We need a coin-operated claw crane for plush toys, one player at a time, to sell to small arcades and cinemas. They want the toys in view from the front and the sides. Plan on 200 machines a year. I'd like it built for about €1,500, with no more than €5,000 of tooling in total.

Toys weigh 50 to 250 g and measure up to 180 mm across; rate the lift at 0.5 kg. The claw should cover at least 400 x 300 mm of the prize floor and pick up a toy lying flat on it. Once the player commits, it must be back over the drop within 10 seconds, from anywhere. On a busy night there's a play every 30 seconds for hours. The operator needs to set how hard it grips, and to refill toys and empty the coins from the front. Nobody should be able to reach up to the toys through the prize outlet.

It stands indoors at 5 to 35 °C and runs on 230 V, 240 W at most, with a C14 inlet for a normal detachable lead. Our coin acceptor has the standard 64 x 124 mm face. The machine has to roll through a 900 x 2,100 mm doorway, take up no more than 1.1 m of depth and weigh under 160 kg. People lean on the controls, so allow 300 N there. They also pull at the cabinet: 150 N forward at 1.5 m height mustn't tip it.

# The design

## What the brief sets

- **Hoist load.** I allow 0.75 kg for the claw. With the 0.5 kg rating that is 1.25 kg, or 12.3 N on the hoist.
- **Time.** The worst play goes to the floor and back from the far corner, in 10 s.
- **Volume.** At 200 a year and €5,000 of tooling, moulds and press dies are out. A mould at €5,000 would take the whole budget, and 1,600 wheels a year can be turned. The shapes must suit laser, brake, saw and lathe.

## Layout under a 2.1 m doorway

The cabinet is 800 wide and 700 deep, with a 205 mm console in front. The roof is at 1,905 mm. The toys lie at 780 mm, and the showcase runs from 830 to 1,820 mm. Coins, prize bin and electrics fill the base.

| Choice | Taken | Alternative | Why it loses |
|---|---|---|---|
| Hoist | Cord on a drum | Rigid rod | With the claw up, a 584 mm rod would reach 1,621 + 584 = 2,205 mm, over the door head |
| Travel | Tyred wheels on round rods | Toothed belts | They need tensioners, and pass the full 0.45 N m / 0.010 m = 45 N into a jam; tyres slip |
| Claw | Solenoid | Motor and screw | Friction in the screw blurs the grip; a solenoid's pull is set by its current |
| Cabinet | Folded, welded sheet | Profile frame with panels | It needs the panels anyway, and a frame as well |

## Getting reach out of an 800 x 700 box

Rails run front to back, 704 mm apart, and carry a bridge of two cross rods.

- **Depth:** 602 of rail, less 16 of bumpers and 226 of bridge, leaves 360 mm.
- **Width:** 672 between the bridge plates, less a 38 mm stop sleeve, 16 of bumpers and the 134 mm carriage, leaves 484 mm.
- **Height:** the open fingertips, in their rubber sleeves, hang at about 1,377 mm. A 584 mm drop brings them 13 mm above the floor, and in closing they swing down to it.

Each bridge rod carries half of 3.55 kg (carriage, claw and load). Simply supported, a 10 mm rod sags 17.4 x 672³ / (48 x 210,000 x 491) = 1.1 mm. An 8 mm rod would sag 2.6 mm.

## One worm drive, used three times

Each axis has a 24 V, 12 W motor at 3,800 rpm and a 20:1 worm. The motor gives 0.03 N m. At an estimated 42% efficiency the shaft gets 0.03 x 20 x 0.42 = 0.25 N m.

| Axis | Needed | Available | Speed |
|---|---|---|---|
| Hoist, 10.75 mm cord radius | 12.3 N | 23 N | 214 mm/s |
| Carriage, 10 mm tread radius | 3.6 N at 1 m/s² | about 11 N, where tyres slip | 199 mm/s |
| Bridge, 10 mm tread radius | 5.8 N at 1 m/s² | 15 N rated | 199 mm/s |

The slowest play takes 2.7 s down, 0.3 s to grip, 2.7 s up and 2.4 s home: 8.1 s at full speed, and about 9 s with ramps of 1 m/s². Both travel axes must run together; one after the other takes about 11 s. A 30:1 worm would take about 13 s.

The 5.2° lead angle holds an axis at rest only while friction is high enough. The hoist motor therefore has a brake. The drum takes 584 / 67.5 = 8.7 turns of 1.5 mm cord in one layer on its 16 mm width.

Shafts turn in flanged sintered bushes. There are no encoders: switches mark front, back, left and up, and a sprung slack arm trips a fifth when the claw lands. The right end is found by run time.

## A grip that is set by current

The coil takes 1.5 A at 48 V, or 72 W, to close and lift, then half the current to carry. That equals about 4 s at full power per play, or 13% at one play in 30 s. The coil is rated for 25%.

Plunger and pole are coned, so that the cone enters the pole at half stroke, where the fingers meet a toy. I estimate 35 N there cold and 26 N hot; the hot coil gives about 2 N at each fingertip. The operator sets the current in a menu.

## Letting prizes out and keeping arms out

The drop is 248 x 250 mm and the outlet 250 mm round. A flap that reaches 275 mm below its hinge swings inward. Lifted, it meets a baffle lip 262 mm behind the front, and the two close the chute against an arm.

Two sensors 95 mm apart watch the chute. A smaller toy can fall between their beams unseen, so the buyer must name his smallest toy; below 95 mm the chute needs more sensors.

## Materials and processes at 200 a year

| Pieces | Material | Process and what it asks |
|---|---|---|
| Base, doors, ceiling, canopy, console | Steel DC01, 1.2 to 2 mm | Laser, brake, powder; flanges stop short of corners |
| Deck rails, corner posts | Mild steel S235 | Sawn, drilled, welded |
| Pane sills and bands | Aluminium 6063-T6 | One extruded section, two lengths |
| Chute guard, shelves, clear corners | Acrylic, 4 mm | Cut, bent hot; oversize holes for growth |
| Prize flap | ABS, 3 mm | Cut; light, as it falls on hands |
| Bridge and carriage plates, rail hangers | Steel DC01, 2 to 3 mm | Laser, brake; bush seats reamed; zinc or powder |
| Rails, bridge rods | Steel C45 | Sawn, tapped, hard-chromed |
| Shafts | Stainless steel 303 | Sawn, cross-drilled, ground |
| Wheels, drum, gears | Acetal | Turned; gears hobbed |
| Worms | Brass C360 | Turned, with a set screw |
| Claw cap, tube, plunger | Steel 11SMnPb30 | Turned, chromed; they carry the flux |
| Claw collar, spider | Aluminium 6061-T6 | Milled |
| Fingers, links | Steel DC01 | Laser, chromed |

Bought: tempered glass, motors, coil, switches, locks, hinges, supplies, lights, controls and castors.

## Wires that follow the claw

The harness climbs inside the left rear upright to a 16-way plug. Two spring conduits, 9 and 6 mm, loop to the bridge and on to the carriage. A coiled lead feeds the claw.

## Building and servicing it

1. Weld and coat the base; fit castors, flap, electrics and console.
2. Fit the front sill, chute guard, uprights and shelves.
3. Build the gantry on the bench and hang it under the ceiling.
4. Lower the ceiling, then fit panes, glass door, canopy and rear door.

Toys go in through the glass door, and coins come out through a front service door. Electrics need the rear door, so the machine must be rolled out. With its retaining plates off, the bridge lifts for new tyres and belts; removing it means taking down the rails too.

## Check against the brief

| Target | Verdict |
|---|---|
| 400 x 300 mm of prize floor | Missed: the claw travels 484 x 360 mm, but that includes the drop. Open, it reaches 101 mm out, so it can land on about 254 x 360 mm beside the chute guard and 484 x 104 mm behind it. A full field behind the guard takes 300 - 104 = 196 mm more depth: 905 + 196 = 1,101 mm, over the 1.1 m limit even with the rear brake pedals turned aside. Question to the buyer before release: do these two strips serve, or may the machine pass 1.1 m, and perhaps 160 kg with about 19 kg more sheet and glass? |
| Pick from the floor | Tips reach the floor; grip on a flat toy to be tested |
| Back within 10 s | Met by calculation: about 9 s |
| Lift 0.5 kg | Hoist met: 23 N against 12.3 N. Grip to be tested; a heavy toy must sit on the fingers |
| A play every 30 s | Met: 13% against 25% coil duty |
| Toys to 180 mm | Met at drop, outlet and claw opening. The open claw spans about 181 mm between its tips, which end 91 mm below the hub and so reach the middle of a round toy, at 90 mm. Fingers that open to 164 mm and end at 78 mm would have to take it across a narrower part. The wider claw costs 8 mm of landing room at the guard, and 8 mm of travel each at the front deck rail and the toy shelves. Grip on the widest toys is to be tested: the fingers meet them at the start of the stroke, where the hot coil gives only about 0.6 N at each tip. Three tips then press with 1.8 N, too little to hold a 250 g toy (2.5 N) by friction. Unless they get under it, the coil must pull harder at the open end |
| Adjustable grip | Met |
| Toys in view from front and sides | Met: glass door, side panes and clear front corners |
| Refill and coins from the front | Met |
| No reach to the toys | To be tested with an arm |
| 230 V, 240 W, C14 | Met by estimate: coil 72 W, lights 57, hoist at its limit 29 and the rest about 17 make 175 W, or 206 W at 85% efficiency |
| 64 x 124 mm coin acceptor | Met: the door has a 40 x 102 mm cut-out behind that face |
| Doorway 900 x 2,100 mm | Met: 804 x 1,908 mm over the screw heads, and 887 mm wide if the brake pedals point outward |
| Depth 1.1 m | Met: about 955 mm with the rear brake pedals pointing back |
| Under 160 kg | Estimated at 130 kg, perhaps 142; to be weighed |
| 300 N on the console | About 340 N on each upper M5 bolt; panel flex to be tested |
| 150 N at 1.5 m | Estimated at 130 x 9.81 x 0.24 m / 1.5 m = 204 N, with the front castors trailing backward; to be tested |
| 5 to 35 °C | To be tested; the clear corners have 3 mm of room to grow |
| €1,500, €5,000 tooling | Not costed: parts, labour and tooling must be priced before release. Folded sheet, turned acetal, one extruded section and three like drives serve it |

These points also stay open. Toys along the walls and close to the chute guard lie outside the claw's reach, which belongs to the question above. There is no emergency stop: the mains switch is low at the back, so a stop at the front must be added unless the risk assessment shows that none is needed. There is no tilt switch: the buyer must say whether he wants one.

I don't accept that there is no door switch, as a coin or the button could start the gantry over the hands of whoever refills the toys. Before release, opening the glass door must cut the 48 V to the main board, and so to motors and coil, through a positive-opening switch. This need is missed. Still to be worked out are the switch's place, how the door drives it without straining the glass, and its lead to the 48 V line: the header goes in after the door and stands only 16 mm behind the glass. The model has neither this switch nor the added depth for a full field.

design.py (build123d, millimetres) builds the pieces and their assembly, and ends with product, the parts list, where each made piece names the folder of its shop programs. Its other words: bodies: what moves as one, the first standing still; joins: how the copies of a body hold; joints: a tree, each at 0 in the pose drawn; stops: copies that meet at the end of a range; loops: pins that close a linkage; couples: gears, screws, belts and cables; followers: pushed along until they touch; springs: their two ends; cables: drawn only; order: each copy with the way it comes from, and how far; show: about six seconds of the product at work; slings: cloth or cord fast to two bodies; carries: the load of its use; yearly: how many are made in a year; spec: the ratings, loads, sizes and flows of such a product; drives: what moves each axis; tools: tool points with their payload. Part 1 of 6:

FILE: design.py
"""Claw crane vending machine: steel base, glass showcase, three-axis gantry and a three-finger solenoid claw."""

import functools
import math
from collections import Counter

from build123d import *


# ---------------------------------------------------------------- sizes
# Stock
THIN, SHEET, PLATE, THICK = 1.2, 1.5, 2, 3
GLASS, ACRYLIC = 5, 4
EDGE_BREAK = 0.3  # on cut edges that hands meet, where a piece is too large to tumble
CLEAR = {2: 2.4, 3: 3.4, 4: 4.5, 5: 5.5, 6: 6.6, 8: 9}  # clearance holes
PILOT = {2.9: 2.3, 4.2: 3.3}  # pilot holes of tapping screws
PRESS = 0.03  # interference of dowels and bushes
TAP_DEEP = 19  # blind holes for M5 and M6
WELD_NUT_PILOT = (10.5, 0.9)  # DIN 929 M8
CLINCH = {3: (4.2, 6.3, 1.5), 4: (5.4, 7.9, 2), 5: (6.4, 8.7, 2), 6: (8.75, 11.1, 4.1)}  # self-clinching nuts: shank, body, height

# Swivel castor with brake
CASTOR_D = 75  # wheel diameter
CASTOR_W = 25  # tread width
CASTOR_H = 100  # total height, floor to plate top
CASTOR_PL = 77  # plate length
CASTOR_PW = 67  # plate width
CASTOR_PT = 2.5  # plate thickness
CASTOR_HX = 61.5  # bolt holes apart, along the plate's length
CASTOR_HY = 51.5  # bolt holes apart, along its width
CASTOR_HOLE = 8.2  # bolt hole
CASTOR_OFF = 30  # axle behind the swivel axis
CASTOR_HUB = 32  # hub length, between the fork's legs
CASTOR_AXLE = 8  # axle bolt
CASTOR_T = 2.5  # fork sheet thickness
CASTOR_RACE = 50  # diameter of the swivel bearing
CASTOR_RH = 9  # height of the swivel bearing

# Mains inlet IEC 60320 C14
MAINS_W = 31  # overall width
MAINS_H = 51.5  # overall height
MAINS_CORE = 31  # width of the flange without its screw lugs
MAINS_T = 3  # flange thickness
MAINS_CUT_W = 27.5  # cut-out width
MAINS_CUT_H = 47.5  # cut-out height
MAINS_CUT_R = 2  # largest corner radius of the cut-out
MAINS_SCREWS = []  # screws from the middle, along x; none if it snaps in
MAINS_SCREW = 3.4  # screw hole, countersunk for M3
MAINS_CLIPS = [-1, 1]  # sides with a snap, -1 and 1; none if it is screwed
MAINS_PANEL = 2  # panel thickness (snap-in: exact, screwed: the most)
MAINS_INLET_Y = -13.5  # middle of the inlet from the middle of the cut-out
MAINS_FUSE_Y = [0.3]  # middle of the fuse drawer; none without a fuse
MAINS_SWITCH_Y = 14  # middle of the switch
MAINS_TILT = 9  # the rocker's tilt to either side
MAINS_BEHIND = 24  # depth of the body behind the panel's outside
MAINS_TAB = 4.8  # tab width, 0.8 thick
MAINS_TAB_L = 8  # tab length

# Subminiature microswitch
SWITCH_HX = -8.6  # lever's hinge along x
SWITCH_HY = 7.6  # lever's hinge above the mounting holes
SWITCH_REACH = 16  # lever's length from its hinge
SWITCH_LIFT = 12.5  # lever's slope at rest
SWITCH_WIDE = 3.6  # lever width
SWITCH_ROLLER = 4.8  # roller diameter
SWITCH_RISE = 3.4  # roller's axis above the lever
SWITCH_L = 19.8  # case length
SWITCH_H = 10.2  # case height
SWITCH_T = 6.4  # case thickness
SWITCH_BELOW = 2.9  # mounting holes above the case's foot
SWITCH_PITCH = 9.5  # between the mounting holes
SWITCH_HOLE = 2.35  # mounting hole
SWITCH_PX = -2.5  # plunger from the middle, along x
SWITCH_PD = 2  # plunger diameter
SWITCH_TX = [-8, 0.8, 8]  # terminals along x
SWITCH_TERM_W = 3.2  # terminal width
SWITCH_TERM_L = 6.4  # terminal length
SWITCH_TERM_T = 0.5  # terminal thickness
SWITCH_EYE = 1.6  # hole in the terminal, 0 for none

# Nylon P-clip
CLIP_D = 15  # diameter of the cable or bundle that it holds
CLIP_W = 12  # width of the band
CLIP_T = 1.4  # thickness of the band
CLIP_BEND = 1  # inner radius of the upper leg's bend
CLIP_HOLE = 5.3  # screw hole
CLIP_HX = 15.5  # from the cable's axis to the screw
CLIP_END = 21.5  # from the cable's axis to the legs' end

# Cabinet: x from its middle, y from its front, z from the floor
HALF, DEPTH = 400, 700
INSIDE = HALF - SHEET
SKIRT_Z, FLOOR_Z, PLAY_Z, DECK_Z, CEILING_Z, ROOF_Z = 90, CASTOR_H, 780, 830, 1820, 1905
FLANGE = 25
SHOWCASE_H = CEILING_Z - DECK_Z
CASTOR_X, CASTOR_IN = 352, 45  # as far out as the floor's bends allow, so that the brake pedals can stand out from under the skirt
CASTORS = [(x, y) for x in (-CASTOR_X, CASTOR_X) for y in (CASTOR_IN, DEPTH - CASTOR_IN)]
CASTOR_BOLTS = [(x + u * CASTOR_HX / 2, y + v * CASTOR_HY / 2) for x, y in CASTORS for u in (-1, 1) for v in (-1, 1)]
PAD_T, PAD_IN, PAD_OUT = 4, 68, (42, 39)  # spreads a castor's load into the floor's corner
APRON_H = 80  # the floor's rear flange
INLET_X, INLET_Z = -300, 143
EARTH_AT = [(-210, 675), (-210, 615), (330, 180), (225, 640)]  # studs in the floor
DOOR_EARTH, BACK_EARTH, CONSOLE_EARTH, ROOF_EARTH = (336, 230), (335, 280), (70, -160), (-330, 540)
TUBE_W, TUBE_H, TUBE_WALL, TUBE_R, TUBE_END = 40, DECK_Z - PLAY_Z, 1.5, 3, 4
TUBE_X = INSIDE - TUBE_W / 2

# Prize chute and hatch
DROP_X, DROP_Y = (-358, -110), (42, 292)
CHUTE_X, CHUTE_Y, CHUTE_Z, BIN_Z = (-372, -32), 390, 127, 140  # the flap swings clear over a prize of 200 in the back of the bin
CHUTE_MID = sum(CHUTE_X) / 2
HATCH_X, HATCH_Z, HATCH_D = -178, 338, 250
RING_R, BAND_T, NEON, NEON_GAP = (135, 158), 12, 4, 0.5
FLAP_HALF, FLAP_HINGE_Z, FLAP_L, FLAP_HINGE_L, FLAP_T, FLAP_R = 164, 485, 275, 300, 3, 15
BAFFLE_Y, FLAP_STUDS = (262, 277, 386), (-90, -30, 30, 90)  # the baffle's lip, bend and back
LEAF_T, LEAF_W, KNUCKLE, LEAF_HOLE = 1, 16, 4.5, 10  # piano hinge 32 x 1
SENSORS_AT, SENSOR_D = [(115, 640), (210, 640)], 18  # no prize over 95 across slips past both beams
GUARD_TOP, GUARD_LEFT, GUARD_GAP = 1095, -386, 2
GUARD_ANGLE_L, GUARD_SCREW_PITCH, GUARD_SCREW_Z = 180, 140, 17

# Service door
DOOR_X, DOOR_Z, DOOR_GAP = (18, 358), (135, 750), 2
DOOR_HINGE_X, DOOR_HINGE_L = DOOR_X[1] + 3, 480
DOOR_MID = sum(DOOR_Z) / 2
LOCK_D, LOCK_FLAT, LOCK_GRIP, CAM_T, CAM_SQUARE, CAM_L = 19, 16, 16.2, 2, 6, (35, 50)  # cam lock 19 x 16
LOCK_PLAY = 0.5  # between a cam and what it turns behind
DOOR_RIM = LOCK_GRIP - LOCK_PLAY - SHEET
DOOR_LOCK = (50, 444)
COIN_AT, COIN_FACE, COIN_CUT = (93, 640), (64, 124), (40, 102)  # coin acceptor, standard face
COIN_BOLTS = [(COIN_AT[0] + u, COIN_AT[1] + v) for u in (-26, 26) for v in (-55, 55)]
BAND_X, BAND_Z, BAND_W, NOTCH_X, NOTCH_Z = (25, 352), (145, 740), 25, 88, (396, 492)
DOOR_LEADS, RING_LEAD, LEAD_D = [(300, BAND_Z[1] - inset) for inset in (NEON / 2, BAND_W - NEON / 2)], (HATCH_X + 152, HATCH_Z), 5
SHELF_Y, SHELF_Z = (35, 215), 430  # coin shelf
COIN_BOX, COIN_BOX_AT, BOX_GUIDE_H, BOX_PLAY = (140, 160, 115), (100, 120), 25, 1.5
PANEL_AT, PANEL_W, PANEL_H, PANEL_FOOT = (275, 60), 150, 85, 30  # service panel
PANEL_SCREWS, PANEL_BUTTONS, PANEL_KNOB, PANEL_ROW = [(-64, 18), (64, 18)], (-40, 0), 40, 25
COUNTERS, COUNTER_Z, COUNTER_CUT, SETTING_TRAVEL = (-28, 28), 60, (40, 24), 1.5

# Rear door, between the shell's flanges, the apron and the play floor
BACK_HINGE_X = HALF - FLANGE - 3
BACK_X, BACK_Z = (FLANGE - HALF + DOOR_GAP, BACK_HINGE_X - 3), (FLOOR_Z + APRON_H + DOOR_GAP, PLAY_Z - FLANGE - DOOR_GAP)
BACK_MID, BACK_STUDS, BACK_VENT_Z, JAMB_L = sum(BACK_Z) / 2, (-210, -70, 70, 210), 655, (560, 240)
BACK_LOCK = (BACK_X[0] + DOOR_LOCK[0] - DOOR_X[0], BACK_MID)

# Console: x from its middle
CONSOLE_X, CONSOLE_HALF, CONSOLE_D, CONSOLE_Z, CONSOLE_H, CONSOLE_R = -190, 193, 205, 660, 95, 70
SKIN_UNDER, SKIN_FOOT, CONSOLE_TAB = CONSOLE_H - PLATE, 7, 22
SKIN_FRONT, SKIN_R = PLATE - CONSOLE_D, CONSOLE_R - PLATE  # its inner face
CONSOLE_BOLTS = [(x, z) for x in (-168, 168) for z in (30, 78)]
CONSOLE_WAY, CONSOLE_WAY_D = (173, 54), 14
CHEEK_LEAD = (-12, SKIN_UNDER - 8)  # to the edge light
SKIN_REAR_SCREWS, SKIN_SIDE_SCREW = [(x, -12) for x in (-167, 0, 167)], (181, -80)
SKIN_FRONT_SCREWS, EDGE_LIGHT = [(-181, 19), (-125, 14), (125, 14), (181, 19)], (8, 13)
STICK_AT, DISPLAY_AT, BUTTON_AT = (-135, -68), (0, -68), (127, -68)
WINDOW, BUTTON_HOLE, STICK_HOLE = (72, 40), 24, 22
STICK_STUDS = [(u, v) for u in (-20, 20) for v in (-36, 36)]
DISPLAY_STUDS = [(u, v) for u in (-43, 43) for v in (-22, 22)]
SPEAKER_AT, GRILLE_HOLE, SPEAKER_HOLES = (0, -110), 5, [(u, v) for u in (-31.5, 31.5) for v in (-31.5, 31.5)]

# Electrics tray: u to the left of its middle, v up from the base floor
TRAY_X, TRAY_Y, TRAY_HALF, TRAY_H, TRAY_FOOT = -30, 520, 220, 320, 60
TRAY_SCREWS = [(x, 48) for x in (-120, 35, 190)]
STRIP, STRIP_HOLES, STRIP_TIERS, TRAY_STRIP, ROOF_STRIP = (64, 17, 12), [(-16, 0), (16, 0)], (3, 6), (20, 60), (-250, 480)  # distribution blocks: minus below, plus above
FUSE_AT, FUSE_D, FUSE_L = (40, 110, 9), 10.6, 40
GAME_SUPPLY, GAME_SUPPLY_AT, GAME_SUPPLY_HOLES = (159, 97, 30), (115, 235), (58.5, 38.5)
LIGHT_SUPPLY, LIGHT_SUPPLY_AT, LIGHT_SUPPLY_HOLES = (129, 97, 30), (130, 115), (52.5, 38.5)
SUPPLY_SCREW_IN = 2  # no screw may enter a supply further
BOARD, BOARD_AT, BOARD_HOLES, BOARD_LIFT = (180, 130, 1.6), (-100, 200), (85, 60), 12 - PLATE
BOARD_CORNER, BOARD_HOLE = 3, 3.2
BOARD_POSTS = [(u, v) for u in (-BOARD_HOLES[0], 0, BOARD_HOLES[0]) for v in (-BOARD_HOLES[1], BOARD_HOLES[1])]
BOARD_PLUGS = {"power": (82, 38), "motors": (51, -56), "limits": (20, -57), "joystick": (-16, -57), "button": (-34, -57), "display": (-51, -57), "speaker": (-67, -57),
               "coin": (-82, -32), "sensor": (-82, -14), "service": (-82, 18)}

# Cable ties on adhesive mounts: bore, and its middle above the wall
SMALL_TIE, LARGE_TIE = (8, 8), (10.5, 9)
WALL_TIES, DOOR_TIE_AT, CHUTE_TIES = [(y, 700) for y in (350, 110)], (300, 645), [(y, CONSOLE_Z + CONSOLE_WAY[1]) for y in (350, 110)]

# Showcase
SILL_H, SILL_FOOT, SILL_T, SILL_LIP, SILL_GROOVE = 55, 30, 2, (1.5, 14), 6
PANE_IN = SILL_LIP[0] + SILL_GROOVE  # from the cabinet's face to the pane's inner face
EDGE_ROOM, SETTING_BLOCK_L, SETTING_BLOCK_X = 3, 80, 170  # glass comes within 2 of its size: it stands on rubber, with as much room above
PANE_H = SHOWCASE_H - 2 * (SILL_T + EDGE_ROOM)
SILL_SCREW_IN, SILL_PITCH = HALF - TUBE_X, 240
SIDE_Y, REAR_HALF = (61, 649), 343
SIDE_MID = sum(SIDE_Y) / 2
POST, POST_AT, POST_SCREWS = 12, (388, 24), (40, SHOWCASE_H / 2 - 30, SHOWCASE_H - 40)  # the middle one keeps clear of the keeper's weld
CORNER_X, CORNER_Y, CORNER_LEG = POST_AT[0] + POST / 2 + ACRYLIC, 5, 54
CORNER_ROOM = 3  # a clear corner profile stands on the deck and outgrows its steel post: room above it and in its top hole, behind the cap
TUBE_LIGHT_AT, TUBE_LIGHT_D, TUBE_LIGHT_PIN, TUBE_LIGHT_WAY = (370, 16), 10, 6, 12
UPRIGHT_X, UPRIGHT_Y, UPRIGHT_W = 371.5, 650, 55
UPRIGHT_D = DEPTH - SHEET - UPRIGHT_Y
UPRIGHT_BOLTS, BOLT_WAY_D = [(368, 685), (386, 685)], 11
RISER_AT, RISER_D = (-TUBE_X, 663), 16  # the harness climbs inside the left upright
HARNESS_Z, HARNESS_D, HARNESS_X = 1630, 20, -364
PLUG_AT, PLUG_TILT, PLUG, LOOP_Z = (HARNESS_X, 600, 1555), -35, (26, 18, 44), 1436
SLOT_L, SLOT_W, SLOT_PITCH, SLOT_COUNT, SLOT_Z, SLOT_X = 20, 3, 42, 16, 896, 362
TOY_SHELF_Z = [SLOT_Z + 12 + k * SLOT_PITCH for k in (7, 12)]
TOY_SHELF_Y, TOY_SHELF_HALF, TOY_SHELF_LIP, DIVIDER_X = (612, 688), 388, 80, -60
BRACKET_FLANGE, BRACKET_SCREW = 17, (9, -18)
PANE_Y, PANE_HALF, PIVOT_X, PIVOT_D = 6, 340, -334, 6  # glass door
PIVOT_Y, PIVOT_BUSH = PANE_Y + GLASS / 2, (8, 1.5)
SHOE_L, SHOE_H, SHOE_WALL, SHOE_WEB, SHOE_TAIL, SHOE_SCREWS = 66, 46, 3, 4, 8, [(10, 26), (42, 26)]
DOOR_PLAY = 1
PANE_Z = (DECK_Z + PIVOT_BUSH[1] + SHOE_WEB, CEILING_Z - PIVOT_BUSH[1] - DOOR_PLAY - SHOE_WEB - EDGE_ROOM)
GLASS_DOOR_SWING = 110  # a cord stay ends it, 13 degrees before the shoes would meet the corner caps
STAY_BOSS, STAY_BOSS_H, STAY_EYE, STAY_D, STAY_R, STAY_LUG = (50, 14), 4, (9, 1.5), 2, 20, 10
MID_LOCK, TOP_LOCK = (310, DECK_Z + SHOWCASE_H / 2), (291, 1780)
GASKET_T, GASKET_D, GLASS_HOLE, PLATE_LIP = 1, 32, 22, 8.5  # no metal touches the glass: rubber on both faces and at the edge, nylon in the hole
LOCK_Y, GLASS_STACK = PANE_Y - GASKET_T - SHEET, GLASS + 2 * (GASKET_T + SHEET)
EDGE_PAD = (GASKET_T, GLASS - 0.5, 36)
FRONT_SILL_Y, HEADER_Y, HEADER_H, HEADER_HALF, FOOT_X = 22, 27, 120, 330, (-268, 338)
FRONT_SCREWS, HEADER_SCREWS = ([(x, y) for x in (-220, 0, 220)] for y in (8, 42))
SILL_CAP_X, SILL_CAP_Y = PIVOT_X + 12, PANE_Y + GLASS + 2  # the front sill's top flange shuts the slot behind the door
DOOR_BUMPER, DOOR_BUMPER_AT = (28, 12), (270, 850)
KEEPER_T, KEEPER_X, KEEPER_Y = 6, (334, 348, 358), (12.5, 22, 36)  # its nose and neck, and its arm behind the light rod
PILLARS = [(x, y) for x in (-300, 300) for y in (100, DEPTH - 100)]
PILLAR_D, PILLAR_L = 12, ROOF_Z - THIN - CEILING_Z - PLATE
CEILING_IN = THIN + 0.8  # the canopy slips over the ceiling
LED_Y, LED_L, LED_COUNT = (400, 520), 600, 36
VENT_Y, VENT_PITCH, VENT_COUNT = 590, 16, 27
CANOPY_LIGHT = (12, 16)

# Gantry: rails along y, bridge rods along x
ROD_D, RAIL_X, RAIL_Z, RAIL_Y = 10, 352, 1772, (34, 636)
HANGER_W, HANGER_H, HANGER_FOOT, HANGER_BOLTS = 24, 90, 42, (17, 33)
BUMPER_D, BUMPER_L = 28, 8
SHAFT_D, SHAFT_PLAY, PIN_D, PIN_L = 6, 0.04, 2, 12
WHEEL_D, TREAD_D, WHEEL_W, WHEEL_HUB, WHEEL_HUB_D, BELT_D, BELT_ROOT = 23, 20, 10, 6.7, 20, 3, 15
TYRE_CORD, TYRE_ROOT, GROOVE_ROOT, LEAD_IN = 2, 16.6, TREAD_D - 1, 0.3  # an O-ring of 16 stretches 44% over the rim and 4% on its seat; the tyres alone carry the weight
BUSH_D, BUSH_L, BUSH_FLANGE, END_PLAY = 10, 6, (14, 2), 0.3  # flanged sintered bush 6 x 10 x 6
WHEEL_GAP = BUSH_FLANGE[1] + END_PLAY
AXLE_FLANGE, AXLE_BORE, AXLE_L = (12, BUSH_FLANGE[1]), 4.1, WHEEL_GAP + WHEEL_HUB + WHEEL_W + END_PLAY  # a free wheel's axle
TRACK_OUT = WHEEL_GAP + WHEEL_HUB + WHEEL_W / 2  # from a plate's outer face to the rod that its wheels ride on
AXLE_UP = (TREAD_D + ROD_D) / 2
ROD_HOLE = 12  # the carriage's flanges surround its rods; the bridge's are open below, and it lifts once its retaining plates are off
RETAINER_L, RETAINER_REACH, RETAINER_Z, RETAINER_SCREWS = 40, 20, (-23, -ROD_D / 2 - 0.8), [(-12, -17), (12, -17)]
# Worm drive, three alike, run in lithium grease
MODULE, TEETH, GEAR_W, GEAR_HUB_D, BACKLASH, WORM_D, WORM_L = 1, 20, 8, 14, 0.2, 11, 14
WORM_CENTRES = (WORM_D + MODULE * TEETH) / 2
LEAD, LEAD_ANGLE = math.pi * MODULE, math.degrees(math.atan(MODULE / WORM_D))
GEAR_IN = 23  # from a plate's inner face to the gear's middle
GEAR_REACH = GEAR_IN - (BUSH_L - BUSH_FLANGE[1] - PLATE) - END_PLAY
GEAR_PIN = 11
MOTOR_D, MOTOR_L, BRAKE_L, MOTOR_SHAFT, MOTOR_BOSS, MOTOR_HOLES, MOTOR_BACK = 36, 57, 15, 25.4 / 8, 13, 12.5, 20  # frame 555, with its shaft of 1/8 inch
MOTOR_FLAT, MOTOR_FLAT_L = 2.8, 23  # across the shaft's flat, and its length
WORM_BORE, WORM_NECK, WORM_HUB, WORM_SCREW = 3.2, 3, 6, (3, 5)  # the worm slides on by hand, is held by a set screw on the flat, and passes the hole for the motor's boss
WORM_CHAMFER, WORM_MOUTH = 2.5, 4  # both ends of the thread are coned to below its root, so that it runs out stout; the bore's lead-ins
# An axis runs on for up to 4.6 after its switch has tripped. So each limit switch rolls up a cone and along a round, and trips over 7 before the stop
SWITCH_PRESSED, SWITCH_SWING = 8.7, 10.5  # a plain lever's top over the holes when pressed (it trips at 9.1 and bottoms at 8.3); its whole swing
ROLLER_PRESSED, RAMP = 14.35, 25  # the same for a roller (14.8 and 14); the cones' slope
ROLLER_TURN = SWITCH_LIFT - math.degrees(math.asin((ROLLER_PRESSED - SWITCH_HY - SWITCH_ROLLER / 2) / math.hypot(SWITCH_REACH, SWITCH_RISE)) - math.atan2(SWITCH_RISE, SWITCH_REACH))
DOG_D, DOG_L, DOG_TIP_D, DOG_TAP, DOG_SWITCH = 12, 29, 6, 14, 16  # the last: from a dog's foot to its switch's middle, at the stop
SPACER_D, SPACER_L = 5, 8
ROLLER_OUT = SPACER_L + SWITCH_T / 2
SWITCH_SET = 1  # each switch sits on slots, and is set this far either way
# Bridge: y from midway between its wheels, z from the rails' axes
BRIDGE_Y = 150
END_X = RAIL_X - TRACK_OUT  # outer face of the end plates
END_HALF, END_Z, BRIDGE_WHEEL_Y, ROD_DROP = 63, (-42, 30), 50, 30
END_Y = (-105, 121)  # the end flanges: at the stops the open claw, however it is turned, clears the front sill by 18 and the shelves by 8
BRIDGE_SWITCH_Y, BRIDGE_SWITCH_Z = (END_Y[0] - BUMPER_L + DOG_SWITCH, END_Y[1] + BUMPER_L - DOG_SWITCH), -50
DOG_X, DOG_Z = -END_X - ROLLER_OUT, BRIDGE_SWITCH_Z + ROLLER_PRESSED + DOG_D / 2
BRIDGE_MOTOR_X, BRIDGE_MOTOR_Z, MOUNT_Y = GEAR_IN + PLATE - END_X, AXLE_UP - WORM_CENTRES, BRIDGE_WHEEL_Y - MOTOR_BACK
MOUNT_SCREWS = [(45, -14), (45, 0)]
CLIP_AT, CLIP_LEGS = (8 + CLIP_HX, -54), 2 * CLIP_T + 0.2
CLIP_SCREWS = [(side * (CLIP_AT[0] - CLIP_HX), CLIP_AT[1]) for side in (-1, 1)]
SLEEVE_D, SLEEVE_BORE, SLEEVE_L = 16, ROD_D + 0.2, 38
LEFT_STOP = PLATE - END_X + SLEEVE_L + BUMPER_L
BRIDGE_RANGE = [RAIL_Y[0] + BUMPER_L - END_Y[0] - BRIDGE_Y, RAIL_Y[1] - BUMPER_L - END_Y[1] - BRIDGE_Y]
# Carriage: from its middle, at the height of the bridge rods
CARRIAGE_X, BOX_HALF, BOX_Z, CHEEK_Y, LID_Y = -220, 67, (-107, 33), 38, 65
ROD_Y = CHEEK_Y + PLATE + TRACK_OUT
CARRIAGE_RANGE = [LEFT_STOP + BOX_HALF - CARRIAGE_X, END_X - PLATE - BUMPER_L - BOX_HALF - CARRIAGE_X]
CARRIAGE_WHEEL_X, DRUM_X, GEAR_Y, MOTOR_Z = 45, 27, CHEEK_Y - GEAR_IN, AXLE_UP - MOTOR_BACK
DECK_SCREWS, BELLY_SCREWS = [(x, -17) for x in (-52, 52)], [(x, -93) for x in (-45, 45)]
LID_SCREWS = [(x, -62) for x in (-52, 52)]
CORD_X, CORD_Y, CORD_D, HOIST_TRAVEL = -10, -4, 1.5, 584
DRUM_D, DRUM_W, DRUM_RIM, DRUM_KNOT, DRUM_PIN_Y = 20, 16, (32, 2), (5.5, 6.5), -25
PULLEY_D, PULLEY_W, PULLEY_R, PULLEY_PIN = 16, 5.6, 6, (4, 6)
PULLEY_AT = (CORD_X + PULLEY_R, AXLE_UP)
ARM_AT, ARM_L, ARM_ANGLE, ARM_T, ARM_PIN, ARM_PIN_D, ARM_PIN_L, ARM_SWING = (-14, -20), 30, -58, 5, 21, 4, 35, 15  # slack arm
ARM_Y = CORD_Y - PULLEY_PIN[1] / 2
PULLEY_POST_L, ARM_POST_L, PULLEY_POST_D, POST_TAP = CHEEK_Y + ARM_Y, CHEEK_Y + ARM_Y - ARM_T - 0.5, 10, 9
GUIDE_D, GUIDE_NOSE, GUIDE_COLLAR, GUIDE_SEAT_D, GUIDE_TOP_D, GUIDE_LIFT, GUIDE_ROOM = 10, 14, (18, 6.5), 12.6, 8, 11, 30  # top guide
GUIDE_SEAT_Z = round(GUIDE_COLLAR[1] + (GUIDE_COLLAR[0] - GUIDE_SEAT_D) / 2 / math.tan(math.radians(RAMP)), 1)
GUIDE_WEB_Y, GUIDE_HALF, GUIDE_SCREWS = -ROLLER_OUT - SHEET, 12, [(-7, -21), (7, -21)]
GUIDE_SWITCH = (-GUIDE_COLLAR[0] / 2 - ROLLER_PRESSED, 18.8)
HOME_DOG = (MOUNT_Y - ROLLER_OUT, DOG_Z + ROD_DROP)
VENT_AT, VENT_L, VENT_W = (4, -99), (56, 25), 2  # a T in the right wall
LEAD_HOLE, CONDUIT_HOLE, WAY_D, CONDUIT_WAY_D = (-50, -20), (-14, -20), 10, 20
CONDUITS, TWIN = [("motors", 9, -3), ("limits", 6, 4.5)], 3  # the two spring conduits: board plug, diameter, place in the bundle; a twin lead
CORES = 0.75  # the cores' bundle, as a share of its conduit: ten of 1.6 fill 47% of a bore of 7.4, and six of 1.2 fill 38% of 4.8

# Claw: radius and height from the cord's end
CLAW_TURN, CLAW_D, CLAW_BORE, CAP_H, SPIGOT_H, POLE_H, TUBE_L, TUBE_FLOOR = 30, 36, 33, 12, 10, 24, 80, 7
CAP_KNOT, CAP_TAP, PLUNGER_TAP = (2.5, 10), 7, 11
CONE_L, CONE_ANGLE, CONE_R, CONE_PLAY = 13, 15, 4, 0.1  # the plunger's cone enters the pole's at half stroke, where the fingers meet a prize
PLUNGER_D, SHANK_D, STROKE, SHIM_T = 16, 14, 24, 0.5
LINER_D, LINER_FLANGE, COIL_PLAY = 16, (22, 1), 0.5  # a plastic bush keeps the plunger off the steel floor, to which the field would clamp it
COLLAR_D, COLLAR_H, LUG_T, EYE_D, FINGER_PIN_D = 48, 12, 3, 9, 3
HANG, KNEE, ROOT = (30, -58), (40, -128), (13, -146)  # pivots: link on collar, link on finger, finger on spider
ELBOW, TIP, FINGER_W, FINGER_R = (103, -132), (97.5, -242), 6, 42  # open, the sleeved tips span 181 and reach the middle of a round prize of 180
SPIDER_H, SPIDER_ARM, SPIDER_R, SPIDER_SLOT = 8, 10, 17.5, 3.3
LINK_L, LINK_W, PIVOT_HOLE, LINK_BUSH_L = math.dist(HANG, KNEE), 7, 4.5, 3.3
LINK_BUSH = (PIVOT_HOLE - 0.08, 3.1)
SPIDER_TOP = ROOT[1] + SPIDER_H / 2
CLAW_SPRING_L = -CAP_H - TUBE_L - SPIDER_TOP - SHEET
CLAW_LEAD_Z, SLEEVE_OUT = -27, 8  # the coil's lead leaves through the tube's side, clear of the carriage

# Prizes: place, turn and colour
TOYS = {"Black": [(-25, 125, 10), (130, 575, 0)], "Blue": [(125, 130, 20), (-30, 575, 10)], "Red": [(280, 125, 30)], "Purple": [(130, 280, 25)], "Pale blue": [(280, 275, 0)],
        "Pink": [(-25, 275, 30), (-180, 560, 15)], "Yellow": [(-25, 425, 20), (280, 560, 20)], "Orange": [(-185, 400, 35)], "Grey": [(280, 420, 35), (130, 428, 10)]}

# ---------------------------------------------------------------- sketches
CUT = Mode.SUBTRACT
ON_FLOOR = (Align.CENTER, Align.CENTER, Align.MIN)
HANGING = (Align.CENTER, Align.CENTER, Align.MAX)


def X(x):
    """Sketch plane (y, z) that extrudes toward +x."""
    return Plane.YZ.offset(x)


def Y(y):
    """Sketch plane (x, z) that extrudes toward the front, -y."""
    return Plane.XZ.offset(-y)


def Z(z):
    """Sketch plane (x, y) that extrudes upward."""
    return Plane.XY.offset(z)


def polar(radius, angle, centre=(0, 0)):
    return centre[0] + radius * math.cos(math.radians(angle)), centre[1] + radius * math.sin(math.radians(angle))


def shifted(points, by):
    return [(u + by[0], v + by[1]) for u, v in points]


def both(points):
    """The points, and their mirror images on the left."""
    return [(side * u, v) for side in (-1, 1) for u, v in points]


def corners(half):
    return [(u, v) for u in (-half[0], half[0]) for v in (-half[1], half[1])]


def outline(points):
    """A face through corners (u, v) or (u, v, radius)."""
    if sum(a[0] * b[1] - a[1] * b[0] for a, b in zip(points, points[1:] + points[:1])) < 0:
        points = points[::-1]
    with BuildSketch(mode=Mode.PRIVATE) as sketch:
        Polygon(*[p[:2] for p in points], align=None)
        for u, v, *radius in points:
            if radius and radius[0]:
                fillet(sketch.vertices().sort_by_distance((u, v, 0))[0], radius[0])
    return sketch.sketch


def rect(u0, u1, v0, v1, radius=0):
    return outline([(u0, v0, radius), (u1, v0, radius), (u1, v1, radius), (u0, v1, radius)])


def windows(size, points, radius=0):
    with BuildSketch(mode=Mode.PRIVATE) as sketch, Locations(*points):
        RectangleRounded(*size, radius) if radius else Rectangle(*size)
    return sketch.sketch


def rounds(diameter, points=((0, 0),), bore=0):
    with BuildSketch(mode=Mode.PRIVATE) as sketch, Locations(*points):
        Circle(diameter / 2)
        if bore:
            Circle(bore / 2, mode=CUT)
    return sketch.sketch


def slots(length, width, points, angle=0):
    with BuildSketch(mode=Mode.PRIVATE) as sketch, Locations(*points):
        SlotOverall(length, width, rotation=angle)
    return sketch.sketch


def bar(start, end, width):
    """A round-ended bar between two centres."""
    middle = ((start[0] + end[0]) / 2, (start[1] + end[1]) / 2)
    return slots(math.dist(start, end) + width, width, [middle], math.degrees(math.atan2(end[1] - start[1], end[0] - start[0])))


def hexagon(across_flats):
    with BuildSketch(mode=Mode.PRIVATE) as sketch:
        RegularPolygon(across_flats / 2, 6, major_radius=False)
    return sketch.sketch


def double_d(at, play=0.2):
    """A cam lock's barrel, or its hole: round, with two flats."""
    with BuildSketch(mode=Mode.PRIVATE) as sketch, Locations(at):
        Circle((LOCK_D + play) / 2)
        Rectangle(2 * LOCK_D, LOCK_FLAT + play, mode=Mode.INTERSECT)
    return sketch.sketch


def folded(path, thickness):
    """Section of folded sheet that lies to the left of the path. Inside radius: one thickness, or a corner's third number."""
    ways = [(Vector(b[:2]) - Vector(a[:2])).normalized() for a, b in zip(path, path[1:])]
    near, far = [], []
    for point, before, after in zip(path, ways[:1] + ways, ways + ways[-1:]):
        turn, inside = before.cross(after).Z, point[2] if len(point) > 2 else thickness
        left = Vector(0, 0, 1).cross(before + after) * (thickness / (1 + before.dot(after)))
        radii = (0, 0) if abs(turn) < 1e-9 else (inside + thickness, inside) if turn > 0 else (inside, inside + thickness)
        near.append((*point[:2], radii[0]))
        far.append((point[0] + left.X, point[1] + left.Y, radii[1]))
    return outline(near + far[::-1])


def channel(u0, u1, base, rim, thickness):
    """Section of a U: its back outside at v = base, its legs reaching to rim (one height or two)."""
    rims = rim if isinstance(rim, tuple) else (rim, rim)
    path = [(u0, rims[0]), (u0, base), (u1, base), (u1, rims[1])]
    return folded(path if rims[0] > base else path[::-1], thickness)


def relief(thickness):
    """How far a flange stops short of the next flange's outer face."""
    return 2 * thickness + 1


def cut_edges(part, thickness, holes_from=30):
    """Where a sheet's two faces meet its outline and its openings. Smaller round holes, which screws and bushes fill, are left out."""
    skins = [face for face in part.faces() if 2 * face.area > thickness * sum(edge.length for edge in face.edges())]
    edges = Counter(edge for face in skins for edge in face.edges())
    return [edge for edge, count in edges.items() if count == 1 and not (edge.is_closed and 2 * edge.radius < holes_from - 0.01)]


def half_section(profile):
    """A turned piece's outline (radius, z), ready to revolve about Z."""
    return Plane.XZ * outline(profile)


# ---------------------------------------------------------------- base
def make_base_shell(deburred=True):
    with BuildPart() as shell:
        plan = [(FLANGE - HALF, DEPTH), (-HALF, DEPTH), (-HALF, 0), (HALF, 0), (HALF, DEPTH), (HALF - FLANGE, DEPTH)]
        extrude(Z(SKIRT_Z) * folded(plan, SHEET), DECK_Z - SKIRT_Z)
        extrude(Y(SHEET) * rounds(HATCH_D, [(HATCH_X, HATCH_Z)]), SHEET, mode=CUT)
        extrude(Y(SHEET) * rect(DOOR_X[0] - DOOR_GAP, 2 * DOOR_HINGE_X - DOOR_X[1], DOOR_Z[0] - DOOR_GAP, DOOR_Z[1] + DOOR_GAP, 2), SHEET, mode=CUT)
        extrude(Y(SHEET) * rounds(CLINCH[5][0], shifted(CONSOLE_BOLTS, (CONSOLE_X, CONSOLE_Z))), SHEET, mode=CUT)
        extrude(Y(SHEET) * rounds(CONSOLE_WAY_D, shifted([CONSOLE_WAY], (CONSOLE_X, CONSOLE_Z))), SHEET, mode=CUT)
        extrude(Y(SHEET) * rounds(LEAD_D, [RING_LEAD]), SHEET, mode=CUT)
        if deburred:
            chamfer(cut_edges(shell.part, SHEET), EDGE_BREAK)
    return shell.part


def make_base_floor(deburred=True):
    gap = relief(PLATE)
    with BuildPart() as floor:
        extrude(Y(DEPTH - SHEET - gap) * channel(-INSIDE, INSIDE, 0, FLANGE, PLATE), DEPTH - 2 * (SHEET + gap))
        extrude(X(gap - INSIDE) * channel(SHEET, DEPTH - SHEET, 0, (FLANGE, APRON_H), PLATE), 2 * (INSIDE - gap))
        extrude(rounds(WELD_NUT_PILOT[0], CASTOR_BOLTS), PLATE, mode=CUT)
        extrude(rounds(PILOT[4.2], shifted(TRAY_SCREWS, (TRAY_X, TRAY_Y))), PLATE, mode=CUT)
        extrude(slots(60, 5, [(x, 625) for x in range(-180, 181, 20)], 90), PLATE, mode=CUT)  # air inlet
        extrude(Y(DEPTH - SHEET) * windows((MAINS_CUT_W, MAINS_CUT_H), [(INLET_X, INLET_Z - FLOOR_Z)], 1), PLATE, mode=CUT)
        extrude(rounds(4, EARTH_AT), PLATE, mode=CUT)
        if deburred:
            chamfer(cut_edges(floor.part, PLATE), EDGE_BREAK)
    return floor.part


def make_castor_pad():
    with BuildPart() as pad:
        extrude(rect(-PAD_IN, PAD_OUT[0], -PAD_IN, PAD_OUT[1], 5), PAD_T)
        extrude(rounds(WELD_NUT_PILOT[0], corners((CASTOR_HX / 2, CASTOR_HY / 2))), PAD_T, mode=CUT)
    return pad.part


def make_play_floor():
    gap = relief(SHEET)
    with BuildPart() as floor:
        extrude(Y(DEPTH - SHEET - gap) * channel(-INSIDE, INSIDE, 0, -FLANGE, SHEET), DEPTH - 2 * (SHEET + gap))
        extrude(X(gap - INSIDE) * channel(SHEET, DEPTH - SHEET, 0, -FLANGE, SHEET), 2 * (INSIDE - gap))
        extrude(rect(*DROP_X, *DROP_Y, 3), -SHEET, mode=CUT)
        extrude(rounds(BOLT_WAY_D, both(UPRIGHT_BOLTS)), -SHEET, mode=CUT)
        extrude(rounds(RISER_D, [RISER_AT]), -SHEET, mode=CUT)
    return floor.part


def make_guard_angle():
    """ under the prizes."""
    with BuildPart() as angle:
        extrude(X(-GUARD_ANGLE_L / 2) * folded([(0, 28), (0, 0), (20, 0)], PLATE), GUARD_ANGLE_L)
        extrude(Y(PLATE) * rounds(CLEAR[4], both([(GUARD_SCREW_PITCH / 2, GUARD_SCREW_Z)])), PLATE, mode=CUT)
    return angle.part


def chute_wall(plan):
    height = PLAY_Z - SHEET - CHUTE_Z
    with BuildPart() as wall:
        extrude(folded(plan, THIN), height)
        extrude(X(CHUTE_X[0]) * rect(0, 6, height - FLANGE, height), CHUTE_X[1] - CHUTE_X[0], mode=CUT)  # clears the play floor's flange
    return wall.part


def make_chute():
    """Right and rear wall."""
    with BuildPart() as chute:
        add(chute_wall([(CHUTE_X[1], SHEET), (CHUTE_X[1], CHUTE_Y), (CHUTE_X[0] + relief(THIN), CHUTE_Y)]))
        extrude(X(CHUTE_X[1]) * rounds(SENSOR_D + 0.5, shifted(SENSORS_AT, (0, -CHUTE_Z))), -THIN, mode=CUT)
    return chute.part


def make_chute_side():
    """Left wall; its flange laps behind the rear wall."""
    return chute_wall([(CHUTE_X[0] + FLANGE, CHUTE_Y + THIN), (CHUTE_X[0], CHUTE_Y + THIN), (CHUTE_X[0], SHEET)])


def make_chute_floor():
    (left, right), back, rim, gap = (CHUTE_X[0] + THIN, CHUTE_X[1] - THIN), CHUTE_Y - THIN, CHUTE_Z - BIN_Z, relief(SHEET)
    with BuildPart() as floor:
        extrude(Y(back - gap) * channel(left, right, 0, rim, SHEET), back - SHEET - 2 * gap)
        extrude(X(left + gap) * channel(SHEET, back, 0, rim, SHEET), right - left - 2 * gap)
    return floor.part


def make_chute_baffle():
    """Prizes slide down it. The lifted flap lies against its lip, and the two bar the way up to the prizes."""
    (lip, bend, back), width = BAFFLE_Y, CHUTE_X[1] - CHUTE_X[0] - 2 * THIN
    with BuildPart() as baffle:
        extrude(X(-width / 2) * folded([(lip, 0), (bend, 0), (back, back - bend)], SHEET), width)
    return baffle.part


def make_coin_shelf():
    with BuildPart() as shelf:
        extrude(X(CHUTE_X[1]) * channel(*SHELF_Y, 0, -20, SHEET), INSIDE - CHUTE_X[1])
        extrude(rounds(PILOT[4.2], shifted(PANEL_SCREWS, PANEL_AT)), -SHEET, mode=CUT)
    return shelf.part


def make_coin_box_guide():
    """Seats the box under the acceptor."""
    half, back = (size / 2 + BOX_PLAY + SHEET for size in COIN_BOX[:2])
    with BuildPart() as guide:
        extrude(channel(-half, half, back, 0, SHEET), BOX_GUIDE_H)
    return guide.part


def jamb(length):
    """Stops a door whose edge is at x = 0, and takes its lock's cam."""
    with BuildPart() as strip:
        extrude(Z(-length / 2) * folded([(-22, SHEET), (-4, SHEET), (-4, DOOR_RIM), (9, DOOR_RIM)], SHEET), length)
    return strip.part


def make_door_jamb():
    return jamb(JAMB_L[0])


def make_rear_jamb():
    """Short, to leave a driver's way up to the upright's bolts."""
    return jamb(JAMB_L[1])


def box_tube():
    with BuildSketch(mode=Mode.PRIVATE) as section, Locations((0, TUBE_H / 2)):
        RectangleRounded(TUBE_W, TUBE_H, TUBE_R)
        RectangleRounded(TUBE_W - 2 * TUBE_WALL, TUBE_H - 2 * TUBE_WALL, TUBE_R - TUBE_WALL, mode=CUT)
    return section.sketch


SILL_SCREWS = (-SILL_PITCH, 0, SILL_PITCH)
CROSS_HALF = INSIDE - TUBE_W
FRONT_TUBE_Y, REAR_TUBE_Y = SHEET + TUBE_W / 2, DEPTH - SHEET - TUBE_W / 2


def side_deck_rail(side):
    across = lambda points: [(side * (x - TUBE_X), y) for x, y in points]
    with BuildPart() as rail:
        extrude(Y(DEPTH - TUBE_END) * box_tube(), DEPTH - 2 * TUBE_END)
        extrude(rounds(CLEAR[6], across(UPRIGHT_BOLTS)), TUBE_H, mode=CUT)
        extrude(rounds(BOLT_WAY_D, across(UPRIGHT_BOLTS)), 2 * TUBE_WALL, mode=CUT)  # the bolts' heads pass, and bear under the top
        extrude(Z(TUBE_H) * rounds(PILOT[4.2], [(0, SIDE_MID + y) for y in SILL_SCREWS]), -2 * TUBE_WALL, mode=CUT)
        extrude(Z(TUBE_H) * rounds(TUBE_LIGHT_PIN + 0.3, across([TUBE_LIGHT_AT])), -2 * TUBE_WALL, mode=CUT)
        if side < 0:
            extrude(rounds(RISER_D, [(0, RISER_AT[1])]), TUBE_H, mode=CUT)
    return rail.part


def make_left_deck_rail():
    return side_deck_rail(-1)


def make_right_deck_rail():
    return side_deck_rail(1)


def make_front_deck_rail():
    with BuildPart() as rail:
        extrude(X(-CROSS_HALF) * box_tube(), 2 * CROSS_HALF)
        extrude(Z(TUBE_H) * rounds(PILOT[2.9], shifted(FRONT_SCREWS, (0, -FRONT_TUBE_Y))), -2 * TUBE_WALL, mode=CUT)
        extrude(Z(TUBE_H) * rounds(PIVOT_BUSH[0], [(PIVOT_X, PIVOT_Y - FRONT_TUBE_Y)]), -2 * TUBE_WALL, mode=CUT)
    return rail.part


def make_rear_deck_rail():
    with BuildPart() as rail:
        extrude(X(-CROSS_HALF) * box_tube(), 2 * CROSS_HALF)
        chamfer(rail.faces().filter_by(Axis.X).edges(), EDGE_BREAK)  # its ends lie open at the back
        extrude(Z(TUBE_H) * rounds(PILOT[4.2], [(x, 0) for x in SILL_SCREWS]), -2 * TUBE_WALL, mode=CUT)
    return rail.part


def door_leaf(across, heights):
    """A panel with rims on all sides but the hinge's."""
    rim, gap, (left, right), (low, high) = DOOR_RIM, relief(SHEET), across, heights
    with BuildPart() as leaf:
        extrude(Z(low + gap) * folded([(left, rim), (left, 0), (right, 0)], SHEET), high - low - 2 * gap)
        extrude(X(left + 12) * folded([(rim, high), (0, high), (0, low), (rim, low)], SHEET), right - left - 32)
        extrude(Y(SHEET) * rect(right - 18, right, low, high), SHEET)
    return leaf.part


BACK_STUDS_AT = [(BACK_HINGE_X - LEAF_HOLE, BACK_MID + z) for z in BACK_STUDS]
FLAP_STUDS_AT = [(x, -LEAF_HOLE) for x in FLAP_STUDS]


def make_rear_door(deburred=True):
    """Locked, and nothing on it can be undone from outside."""
    with BuildPart() as door:
        add(door_leaf(BACK_X, BACK_Z))
        extrude(Y(SHEET) * double_d(BACK_LOCK), SHEET, mode=CUT)
        extrude(Y(SHEET) * rounds(4, [BACK_EARTH, *BACK_STUDS_AT]), SHEET, mode=CUT)
        extrude(Y(SHEET) * slots(70, 5, [(x, BACK_VENT_Z) for x in range(-200, 201, 20)], 90), SHEET, mode=CUT)  # air outlet
        mirror(about=Plane.XZ, mode=Mode.REPLACE)
        if deburred:
            chamfer(cut_edges(door.part, SHEET), EDGE_BREAK)
    return door.part


def make_prize_flap():
    """Light plastic with round corners, since it falls shut on hands."""
    with BuildPart() as flap:
        extrude(Y(FLAP_T) * outline([(-FLAP_HALF, -FLAP_L, FLAP_R), (FLAP_HALF, -FLAP_L, FLAP_R), (FLAP_HALF, -KNUCKLE, 3), (-FLAP_HALF, -KNUCKLE, 3)]), FLAP_T)
        extrude(Y(FLAP_T) * slots(7, 5, FLAP_STUDS_AT), FLAP_T, mode=CUT)  # room to grow with the heat
    return flap.part


def make_service_door(deburred=True):
    with BuildPart() as door:
        add(door_leaf(DOOR_X, DOOR_Z))
        extrude(Y(SHEET) * windows(COIN_CUT, [COIN_AT], 2), SHEET, mode=CUT)
        extrude(Y(SHEET) * rounds(CLEAR[4], COIN_BOLTS), SHEET, mode=CUT)
        extrude(Y(SHEET) * double_d(DOOR_LOCK), SHEET, mode=CUT)
        extrude(Y(SHEET) * rounds(LEAD_D, DOOR_LEADS), SHEET, mode=CUT)
        extrude(Y(SHEET) * rounds(4, [DOOR_EARTH]), SHEET, mode=CUT)
        if deburred:
            chamfer(cut_edges(door.part, SHEET), EDGE_BREAK)
    return door.part


def band_outline(inset):
    """The door's light outline, with its notch round the lock."""
    (left, right), (low, high), (under, over), i = BAND_X, BAND_Z, NOTCH_Z, inset
    return outline([(left + i, low + i, 3), (right - i, low + i, 3), (right - i, high - i, 3), (left + i, high - i, 3),
                    (left + i, over + i, 3), (NOTCH_X + i, over + i, 3), (NOTCH_X + i, under - i, 3), (left + i, under - i, 3)])


def door_band(outer, inner):
    with BuildPart() as band:
        extrude(Y(0) * band_outline(outer), BAND_T)
        extrude(Y(0) * band_outline(inner), BAND_T, mode=CUT)
    return band.part


def make_door_band():
    return door_band(NEON + NEON_GAP, BAND_W - NEON - NEON_GAP)


def hatch_ring(inner, outer):
    with BuildPart() as ring:
        extrude(Y(0) * rounds(2 * outer, bore=2 * inner), BAND_T)
    return ring.part


def make_hatch_ring():
    with BuildPart() as ring:
        add(hatch_ring(RING_R[0] + NEON_GAP, RING_R[1] - NEON_GAP))
        extrude(Y(0) * rect(0, RING_R[1], -2.5, 2.5), BAND_T, mode=CUT)  # the lights' leads lie in this gap
    return ring.part


def make_coin_box():
    half_x, half_y, height, gap = COIN_BOX[0] / 2, COIN_BOX[1] / 2, COIN_BOX[2], relief(SHEET)
    with BuildPart() as box:
        extrude(Y(half_y - gap) * channel(-half_x, half_x, 0, height, SHEET), 2 * (half_y - gap))
        extrude(X(gap - half_x) * channel(-half_y, half_y, 0, height, SHEET), 2 * (half_x - gap))
        for face in (SHEET - half_y, half_y):  # the end walls close the corners
            extrude(Y(face) * rect(-half_x, half_x, gap, height), SHEET)
        extrude(Y(SHEET - half_y) * slots(70, 20, [(0, height - 22)]), SHEET, mode=CUT)  # grip
    return box.part


def make_service_panel():
    with BuildPart() as panel:
        extrude(X(-PANEL_W / 2) * folded([(0, PANEL_H), (0, 0), (PANEL_FOOT, 0)], SHEET), PANEL_W)
        extrude(rounds(5, PANEL_SCREWS), SHEET, mode=CUT)
        extrude(Y(SHEET) * rounds(7.2, [(x, PANEL_ROW) for x in (*PANEL_BUTTONS, PANEL_KNOB)]), SHEET, mode=CUT)
        extrude(Y(SHEET) * windows(COUNTER_CUT, [(x, COUNTER_Z) for x in COUNTERS]), SHEET, mode=CUT)
    return panel.part


SUPPLY_SCREWS = shifted(corners(GAME_SUPPLY_HOLES), GAME_SUPPLY_AT) + shifted(corners(LIGHT_SUPPLY_HOLES), LIGHT_SUPPLY_AT)


def make_electrics_tray():
    seen_from_behind = lambda points: [(-u, v) for u, v in points]
    gap = relief(PLATE)
    with BuildPart() as tray:
        extrude(X(gap - TRAY_HALF) * folded([(0, TRAY_H), (0, 0), (TRAY_FOOT, 0)], PLATE), 2 * (TRAY_HALF - gap))
        extrude(Z(gap) * channel(-TRAY_HALF, TRAY_HALF, 0, 16, PLATE), TRAY_H - gap)
        extrude(rounds(CLEAR[4], TRAY_SCREWS), PLATE, mode=CUT)
        extrude(Y(PLATE) * rounds(CLEAR[3], seen_from_behind(SUPPLY_SCREWS)), PLATE, mode=CUT)
        extrude(Y(PLATE) * rounds(CLINCH[3][0], seen_from_behind(shifted(BOARD_POSTS, BOARD_AT) + shifted(STRIP_HOLES, TRAY_STRIP))), PLATE, mode=CUT)
    return tray.part


def make_main_board():
    with BuildPart() as board:
        extrude(windows(BOARD[:2], [(0, 0)], BOARD_CORNER), BOARD[2])
        extrude(rounds(BOARD_HOLE, BOARD_POSTS), BOARD[2], mode=CUT)
    return board.part


# ---------------------------------------------------------------- console
def make_console_tray(deburred=True):
    half, front = CONSOLE_HALF - SHEET, SKIN_FRONT
    grille = [polar(r, a, SPEAKER_AT) for r in (10, 20, 30) for a in range(0, 360, 600 // r)]
    with BuildPart() as tray:
        extrude(X(-half) * folded([(front, 24), (front, 0), (0, 0), (0, SKIN_UNDER), (-CONSOLE_TAB, SKIN_UNDER)], SHEET), 2 * half)
        extrude(Y(0) * rounds(CLEAR[5], CONSOLE_BOLTS), SHEET, mode=CUT)
        extrude(Y(0) * rounds(CONSOLE_WAY_D, [CONSOLE_WAY]), SHEET, mode=CUT)
        extrude(Y(front + SHEET) * rounds(PILOT[2.9], SKIN_FRONT_SCREWS), SHEET, mode=CUT)
        extrude(Z(SKIN_UNDER) * rounds(PILOT[2.9], SKIN_REAR_SCREWS), -SHEET, mode=CUT)
        extrude(rounds(GRILLE_HOLE, grille), SHEET, mode=CUT)
        extrude(rounds(CLEAR[3], shifted(SPEAKER_HOLES, SPEAKER_AT)), SHEET, mode=CUT)
        extrude(rounds(4, [CONSOLE_EARTH]), SHEET, mode=CUT)
        if deburred:
            chamfer(cut_edges(tray.part, SHEET, GRILLE_HOLE), EDGE_BREAK)
    return tray.part

def console_cheek(side):
    front, tab, step = SKIN_FRONT, (-120, -CONSOLE_TAB - 4), SKIN_UNDER - relief(SHEET)
    with BuildPart() as cheek:
        extrude(X(-SHEET) * outline([(0, 0), (0, SKIN_UNDER), (front, SKIN_UNDER, SKIN_R), (front, 0)]), SHEET)
        extrude(X(-SHEET) * rect(tab[0] - 2, tab[1] + 2, step, CONSOLE_H), SHEET, mode=CUT)  # bend reliefs
        extrude(Y(tab[1]) * folded([(0, step - 5), (0, SKIN_UNDER), (-CONSOLE_TAB, SKIN_UNDER)], SHEET), tab[1] - tab[0])
        extrude(Z(SKIN_UNDER) * rounds(PILOT[2.9], shifted([SKIN_SIDE_SCREW], (-CONSOLE_HALF, 0))), -SHEET, mode=CUT)
        if side > 0:
            extrude(X(-SHEET) * rounds(LEAD_D, [CHEEK_LEAD]), SHEET, mode=CUT)
        else:
            mirror(about=Plane.YZ, mode=Mode.REPLACE)
    return cheek.part


def make_right_console_cheek():
    return console_cheek(1)


def make_left_console_cheek():
    return console_cheek(-1)


def make_console_skin(deburred=True):
    half = CONSOLE_HALF + EDGE_LIGHT[0]
    with BuildPart() as skin:
        extrude(X(-half) * folded([(0, CONSOLE_H), (-CONSOLE_D, CONSOLE_H, SKIN_R), (-CONSOLE_D, SKIN_FOOT)], PLATE), 2 * half)
        extrude(Z(SKIN_UNDER) * windows(WINDOW, [DISPLAY_AT], 1), PLATE, mode=CUT)
        extrude(Z(SKIN_UNDER) * rounds(STICK_HOLE, [STICK_AT]), PLATE, mode=CUT)
        extrude(Z(SKIN_UNDER) * rounds(BUTTON_HOLE + 0.4, [BUTTON_AT]), PLATE, mode=CUT)
        extrude(Z(SKIN_UNDER) * rounds(CLEAR[3], SKIN_REAR_SCREWS + both([SKIN_SIDE_SCREW])), PLATE, mode=CUT)
        extrude(Y(SKIN_FRONT) * rounds(CLEAR[3], SKIN_FRONT_SCREWS), PLATE, mode=CUT)
        if deburred:
            chamfer(cut_edges(skin.part, PLATE), EDGE_BREAK)
    return skin.part


# ---------------------------------------------------------------- showcase
SILL_SECTION = [(0, 0), (SILL_FOOT, 0), (SILL_FOOT, SILL_T), (PANE_IN + SILL_T, SILL_T), (PANE_IN + SILL_T, SILL_H), (PANE_IN, SILL_H),
                (PANE_IN, SILL_T), (SILL_LIP[0], SILL_T), (SILL_LIP[0], SILL_LIP[1] - 1.5), (SILL_LIP[0] - 0.5, SILL_LIP[1]), (0, SILL_LIP[1])]


def glazing_channel(length):
    """Extruded channel that takes a pane's edge: a sill below, and upside down a band above."""
    with BuildPart() as sill:
        extrude(X(-length / 2) * outline(SILL_SECTION), length)
        extrude(rounds(CLEAR[4], [(x, SILL_SCREW_IN) for x in SILL_SCREWS]), SILL_T, mode=CUT)
    return sill.part


def make_side_channel():
    return glazing_channel(SIDE_Y[1] - SIDE_Y[0])


def make_rear_channel():
    return glazing_channel(2 * REAR_HALF)


def make_front_sill(deburred=True):
    """Its foot reaches forward under the glass door and its top up to it; both stop short of the pivot."""
    back, gap = FRONT_SILL_Y + SHEET, relief(SHEET)
    with BuildPart() as sill:
        extrude(X(FOOT_X[0]) * folded([(SHEET, 0), (back, 0), (back, 2 * gap)], SHEET), FOOT_X[1] - FOOT_X[0])
        extrude(X(SILL_CAP_X) * folded([(back, SILL_H - 2 * gap), (back, SILL_H), (SILL_CAP_Y, SILL_H)], SHEET), FOOT_X[1] - SILL_CAP_X)
        extrude(Y(back) * rect(-CROSS_HALF, CROSS_HALF, gap, SILL_H - gap), SHEET)
        extrude(rounds(CLEAR[3], FRONT_SCREWS), SHEET, mode=CUT)
        if deburred:
            chamfer(cut_edges(sill.part, SHEET), EDGE_BREAK)
    return sill.part


def make_corner_post():
    with BuildPart() as post:
        Box(POST, POST, SHOWCASE_H, align=ON_FLOOR)
        extrude(Z(SHOWCASE_H) * rounds(6), -TAP_DEEP, mode=CUT)  # M6
        extrude(X(0) * rounds(4, [(0, z) for z in POST_SCREWS]), POST, both=True, mode=CUT)  # M4
    return post.part


def corner_profile(side):
    hole, places = 6, [(POST_AT[1] - CORNER_Y, z) for z in POST_SCREWS]
    with BuildPart() as profile:
        extrude(folded([(-CORNER_LEG, 0), (0, 0), (0, CORNER_LEG)], ACRYLIC), SHOWCASE_H - CORNER_ROOM)
        extrude(X(0) * rounds(hole, places[:-1]), -ACRYLIC, mode=CUT)
        extrude(X(0) * slots(hole + CORNER_ROOM, hole, places[-1:], 90), -ACRYLIC, mode=CUT)
        if side < 0:
            mirror(about=Plane.YZ, mode=Mode.REPLACE)
    return profile.part


def make_right_corner_profile():
    return corner_profile(1)


def make_left_corner_profile():
    return corner_profile(-1)


def corner_cap(side):
    with BuildPart() as cap:
        extrude(folded([(-CORNER_LEG, -SHEET), (SHEET, -SHEET, 2 * ACRYLIC), (SHEET, CORNER_LEG)], SHEET), SILL_H)
        extrude(X(0) * rounds(CLEAR[4], [(POST_AT[1] - CORNER_Y, POST_SCREWS[0])]), SHEET, mode=CUT)
        if side < 0:
            mirror(about=Plane.YZ, mode=Mode.REPLACE)
    return cap.part


def make_corner_cap():
    return corner_cap(1)


def make_mirrored_corner_cap():
    return corner_cap(-1)


def make_lock_keeper():
    """A steel hook, welded round the right post; the middle lock's cam turns behind its nose."""
    (nose, neck, elbow), (front, arm, back) = KEEPER_X, KEEPER_Y
    catch, post = LOCK_Y + LOCK_GRIP - LOCK_PLAY, (POST_AT[0] - POST / 2, POST_AT[1] + POST / 2)
    with BuildPart() as keeper:
        extrude(outline([(nose, front, 1), (elbow, front, 3), (elbow, arm, 2), (post[0], arm), post, (post[0] + POST - 3, post[1]), (post[0] + POST - 3, back, 1),
                         (neck, back, 8), (neck, catch, 1), (nose, catch, 2)]), KEEPER_T / 2, both=True)
    return keeper.part


def upright(side, deburred=True):
    with BuildPart() as post:
        extrude(channel(-UPRIGHT_W / 2, UPRIGHT_W / 2, 0, UPRIGHT_D, SHEET), SHOWCASE_H)
        column = [(side * (SLOT_X - UPRIGHT_X), SLOT_Z - DECK_Z + k * SLOT_PITCH) for k in range(SLOT_COUNT)]
        extrude(Y(SHEET) * windows((SLOT_W, SLOT_L), column), SHEET, mode=CUT)
        if side < 0:
            extrude(Y(SHEET) * rounds(HARNESS_D, [(HARNESS_X + UPRIGHT_X, HARNESS_Z - DECK_Z)]), SHEET, mode=CUT)
        if deburred:
            chamfer(cut_edges(post.part, SHEET), EDGE_BREAK)
    return post.part


def make_left_upright(deburred=True):
    return upright(-1, deburred)


def make_right_upright(deburred=True):
    return upright(1, deburred)


def make_upright_back():
    """Closes an upright, and carries its nuts at both ends."""
    half, tab = UPRIGHT_W / 2 - SHEET, UPRIGHT_D - 25
    with BuildPart() as back:
        extrude(X(-half) * folded([(tab, 0), (UPRIGHT_D, 0), (UPRIGHT_D, SHOWCASE_H), (tab, SHOWCASE_H)], SHEET), 2 * half)
        extrude(rounds(CLINCH[6][0], shifted(UPRIGHT_BOLTS, (-UPRIGHT_X, -UPRIGHT_Y))), SHOWCASE_H, mode=CUT)
    return back.part
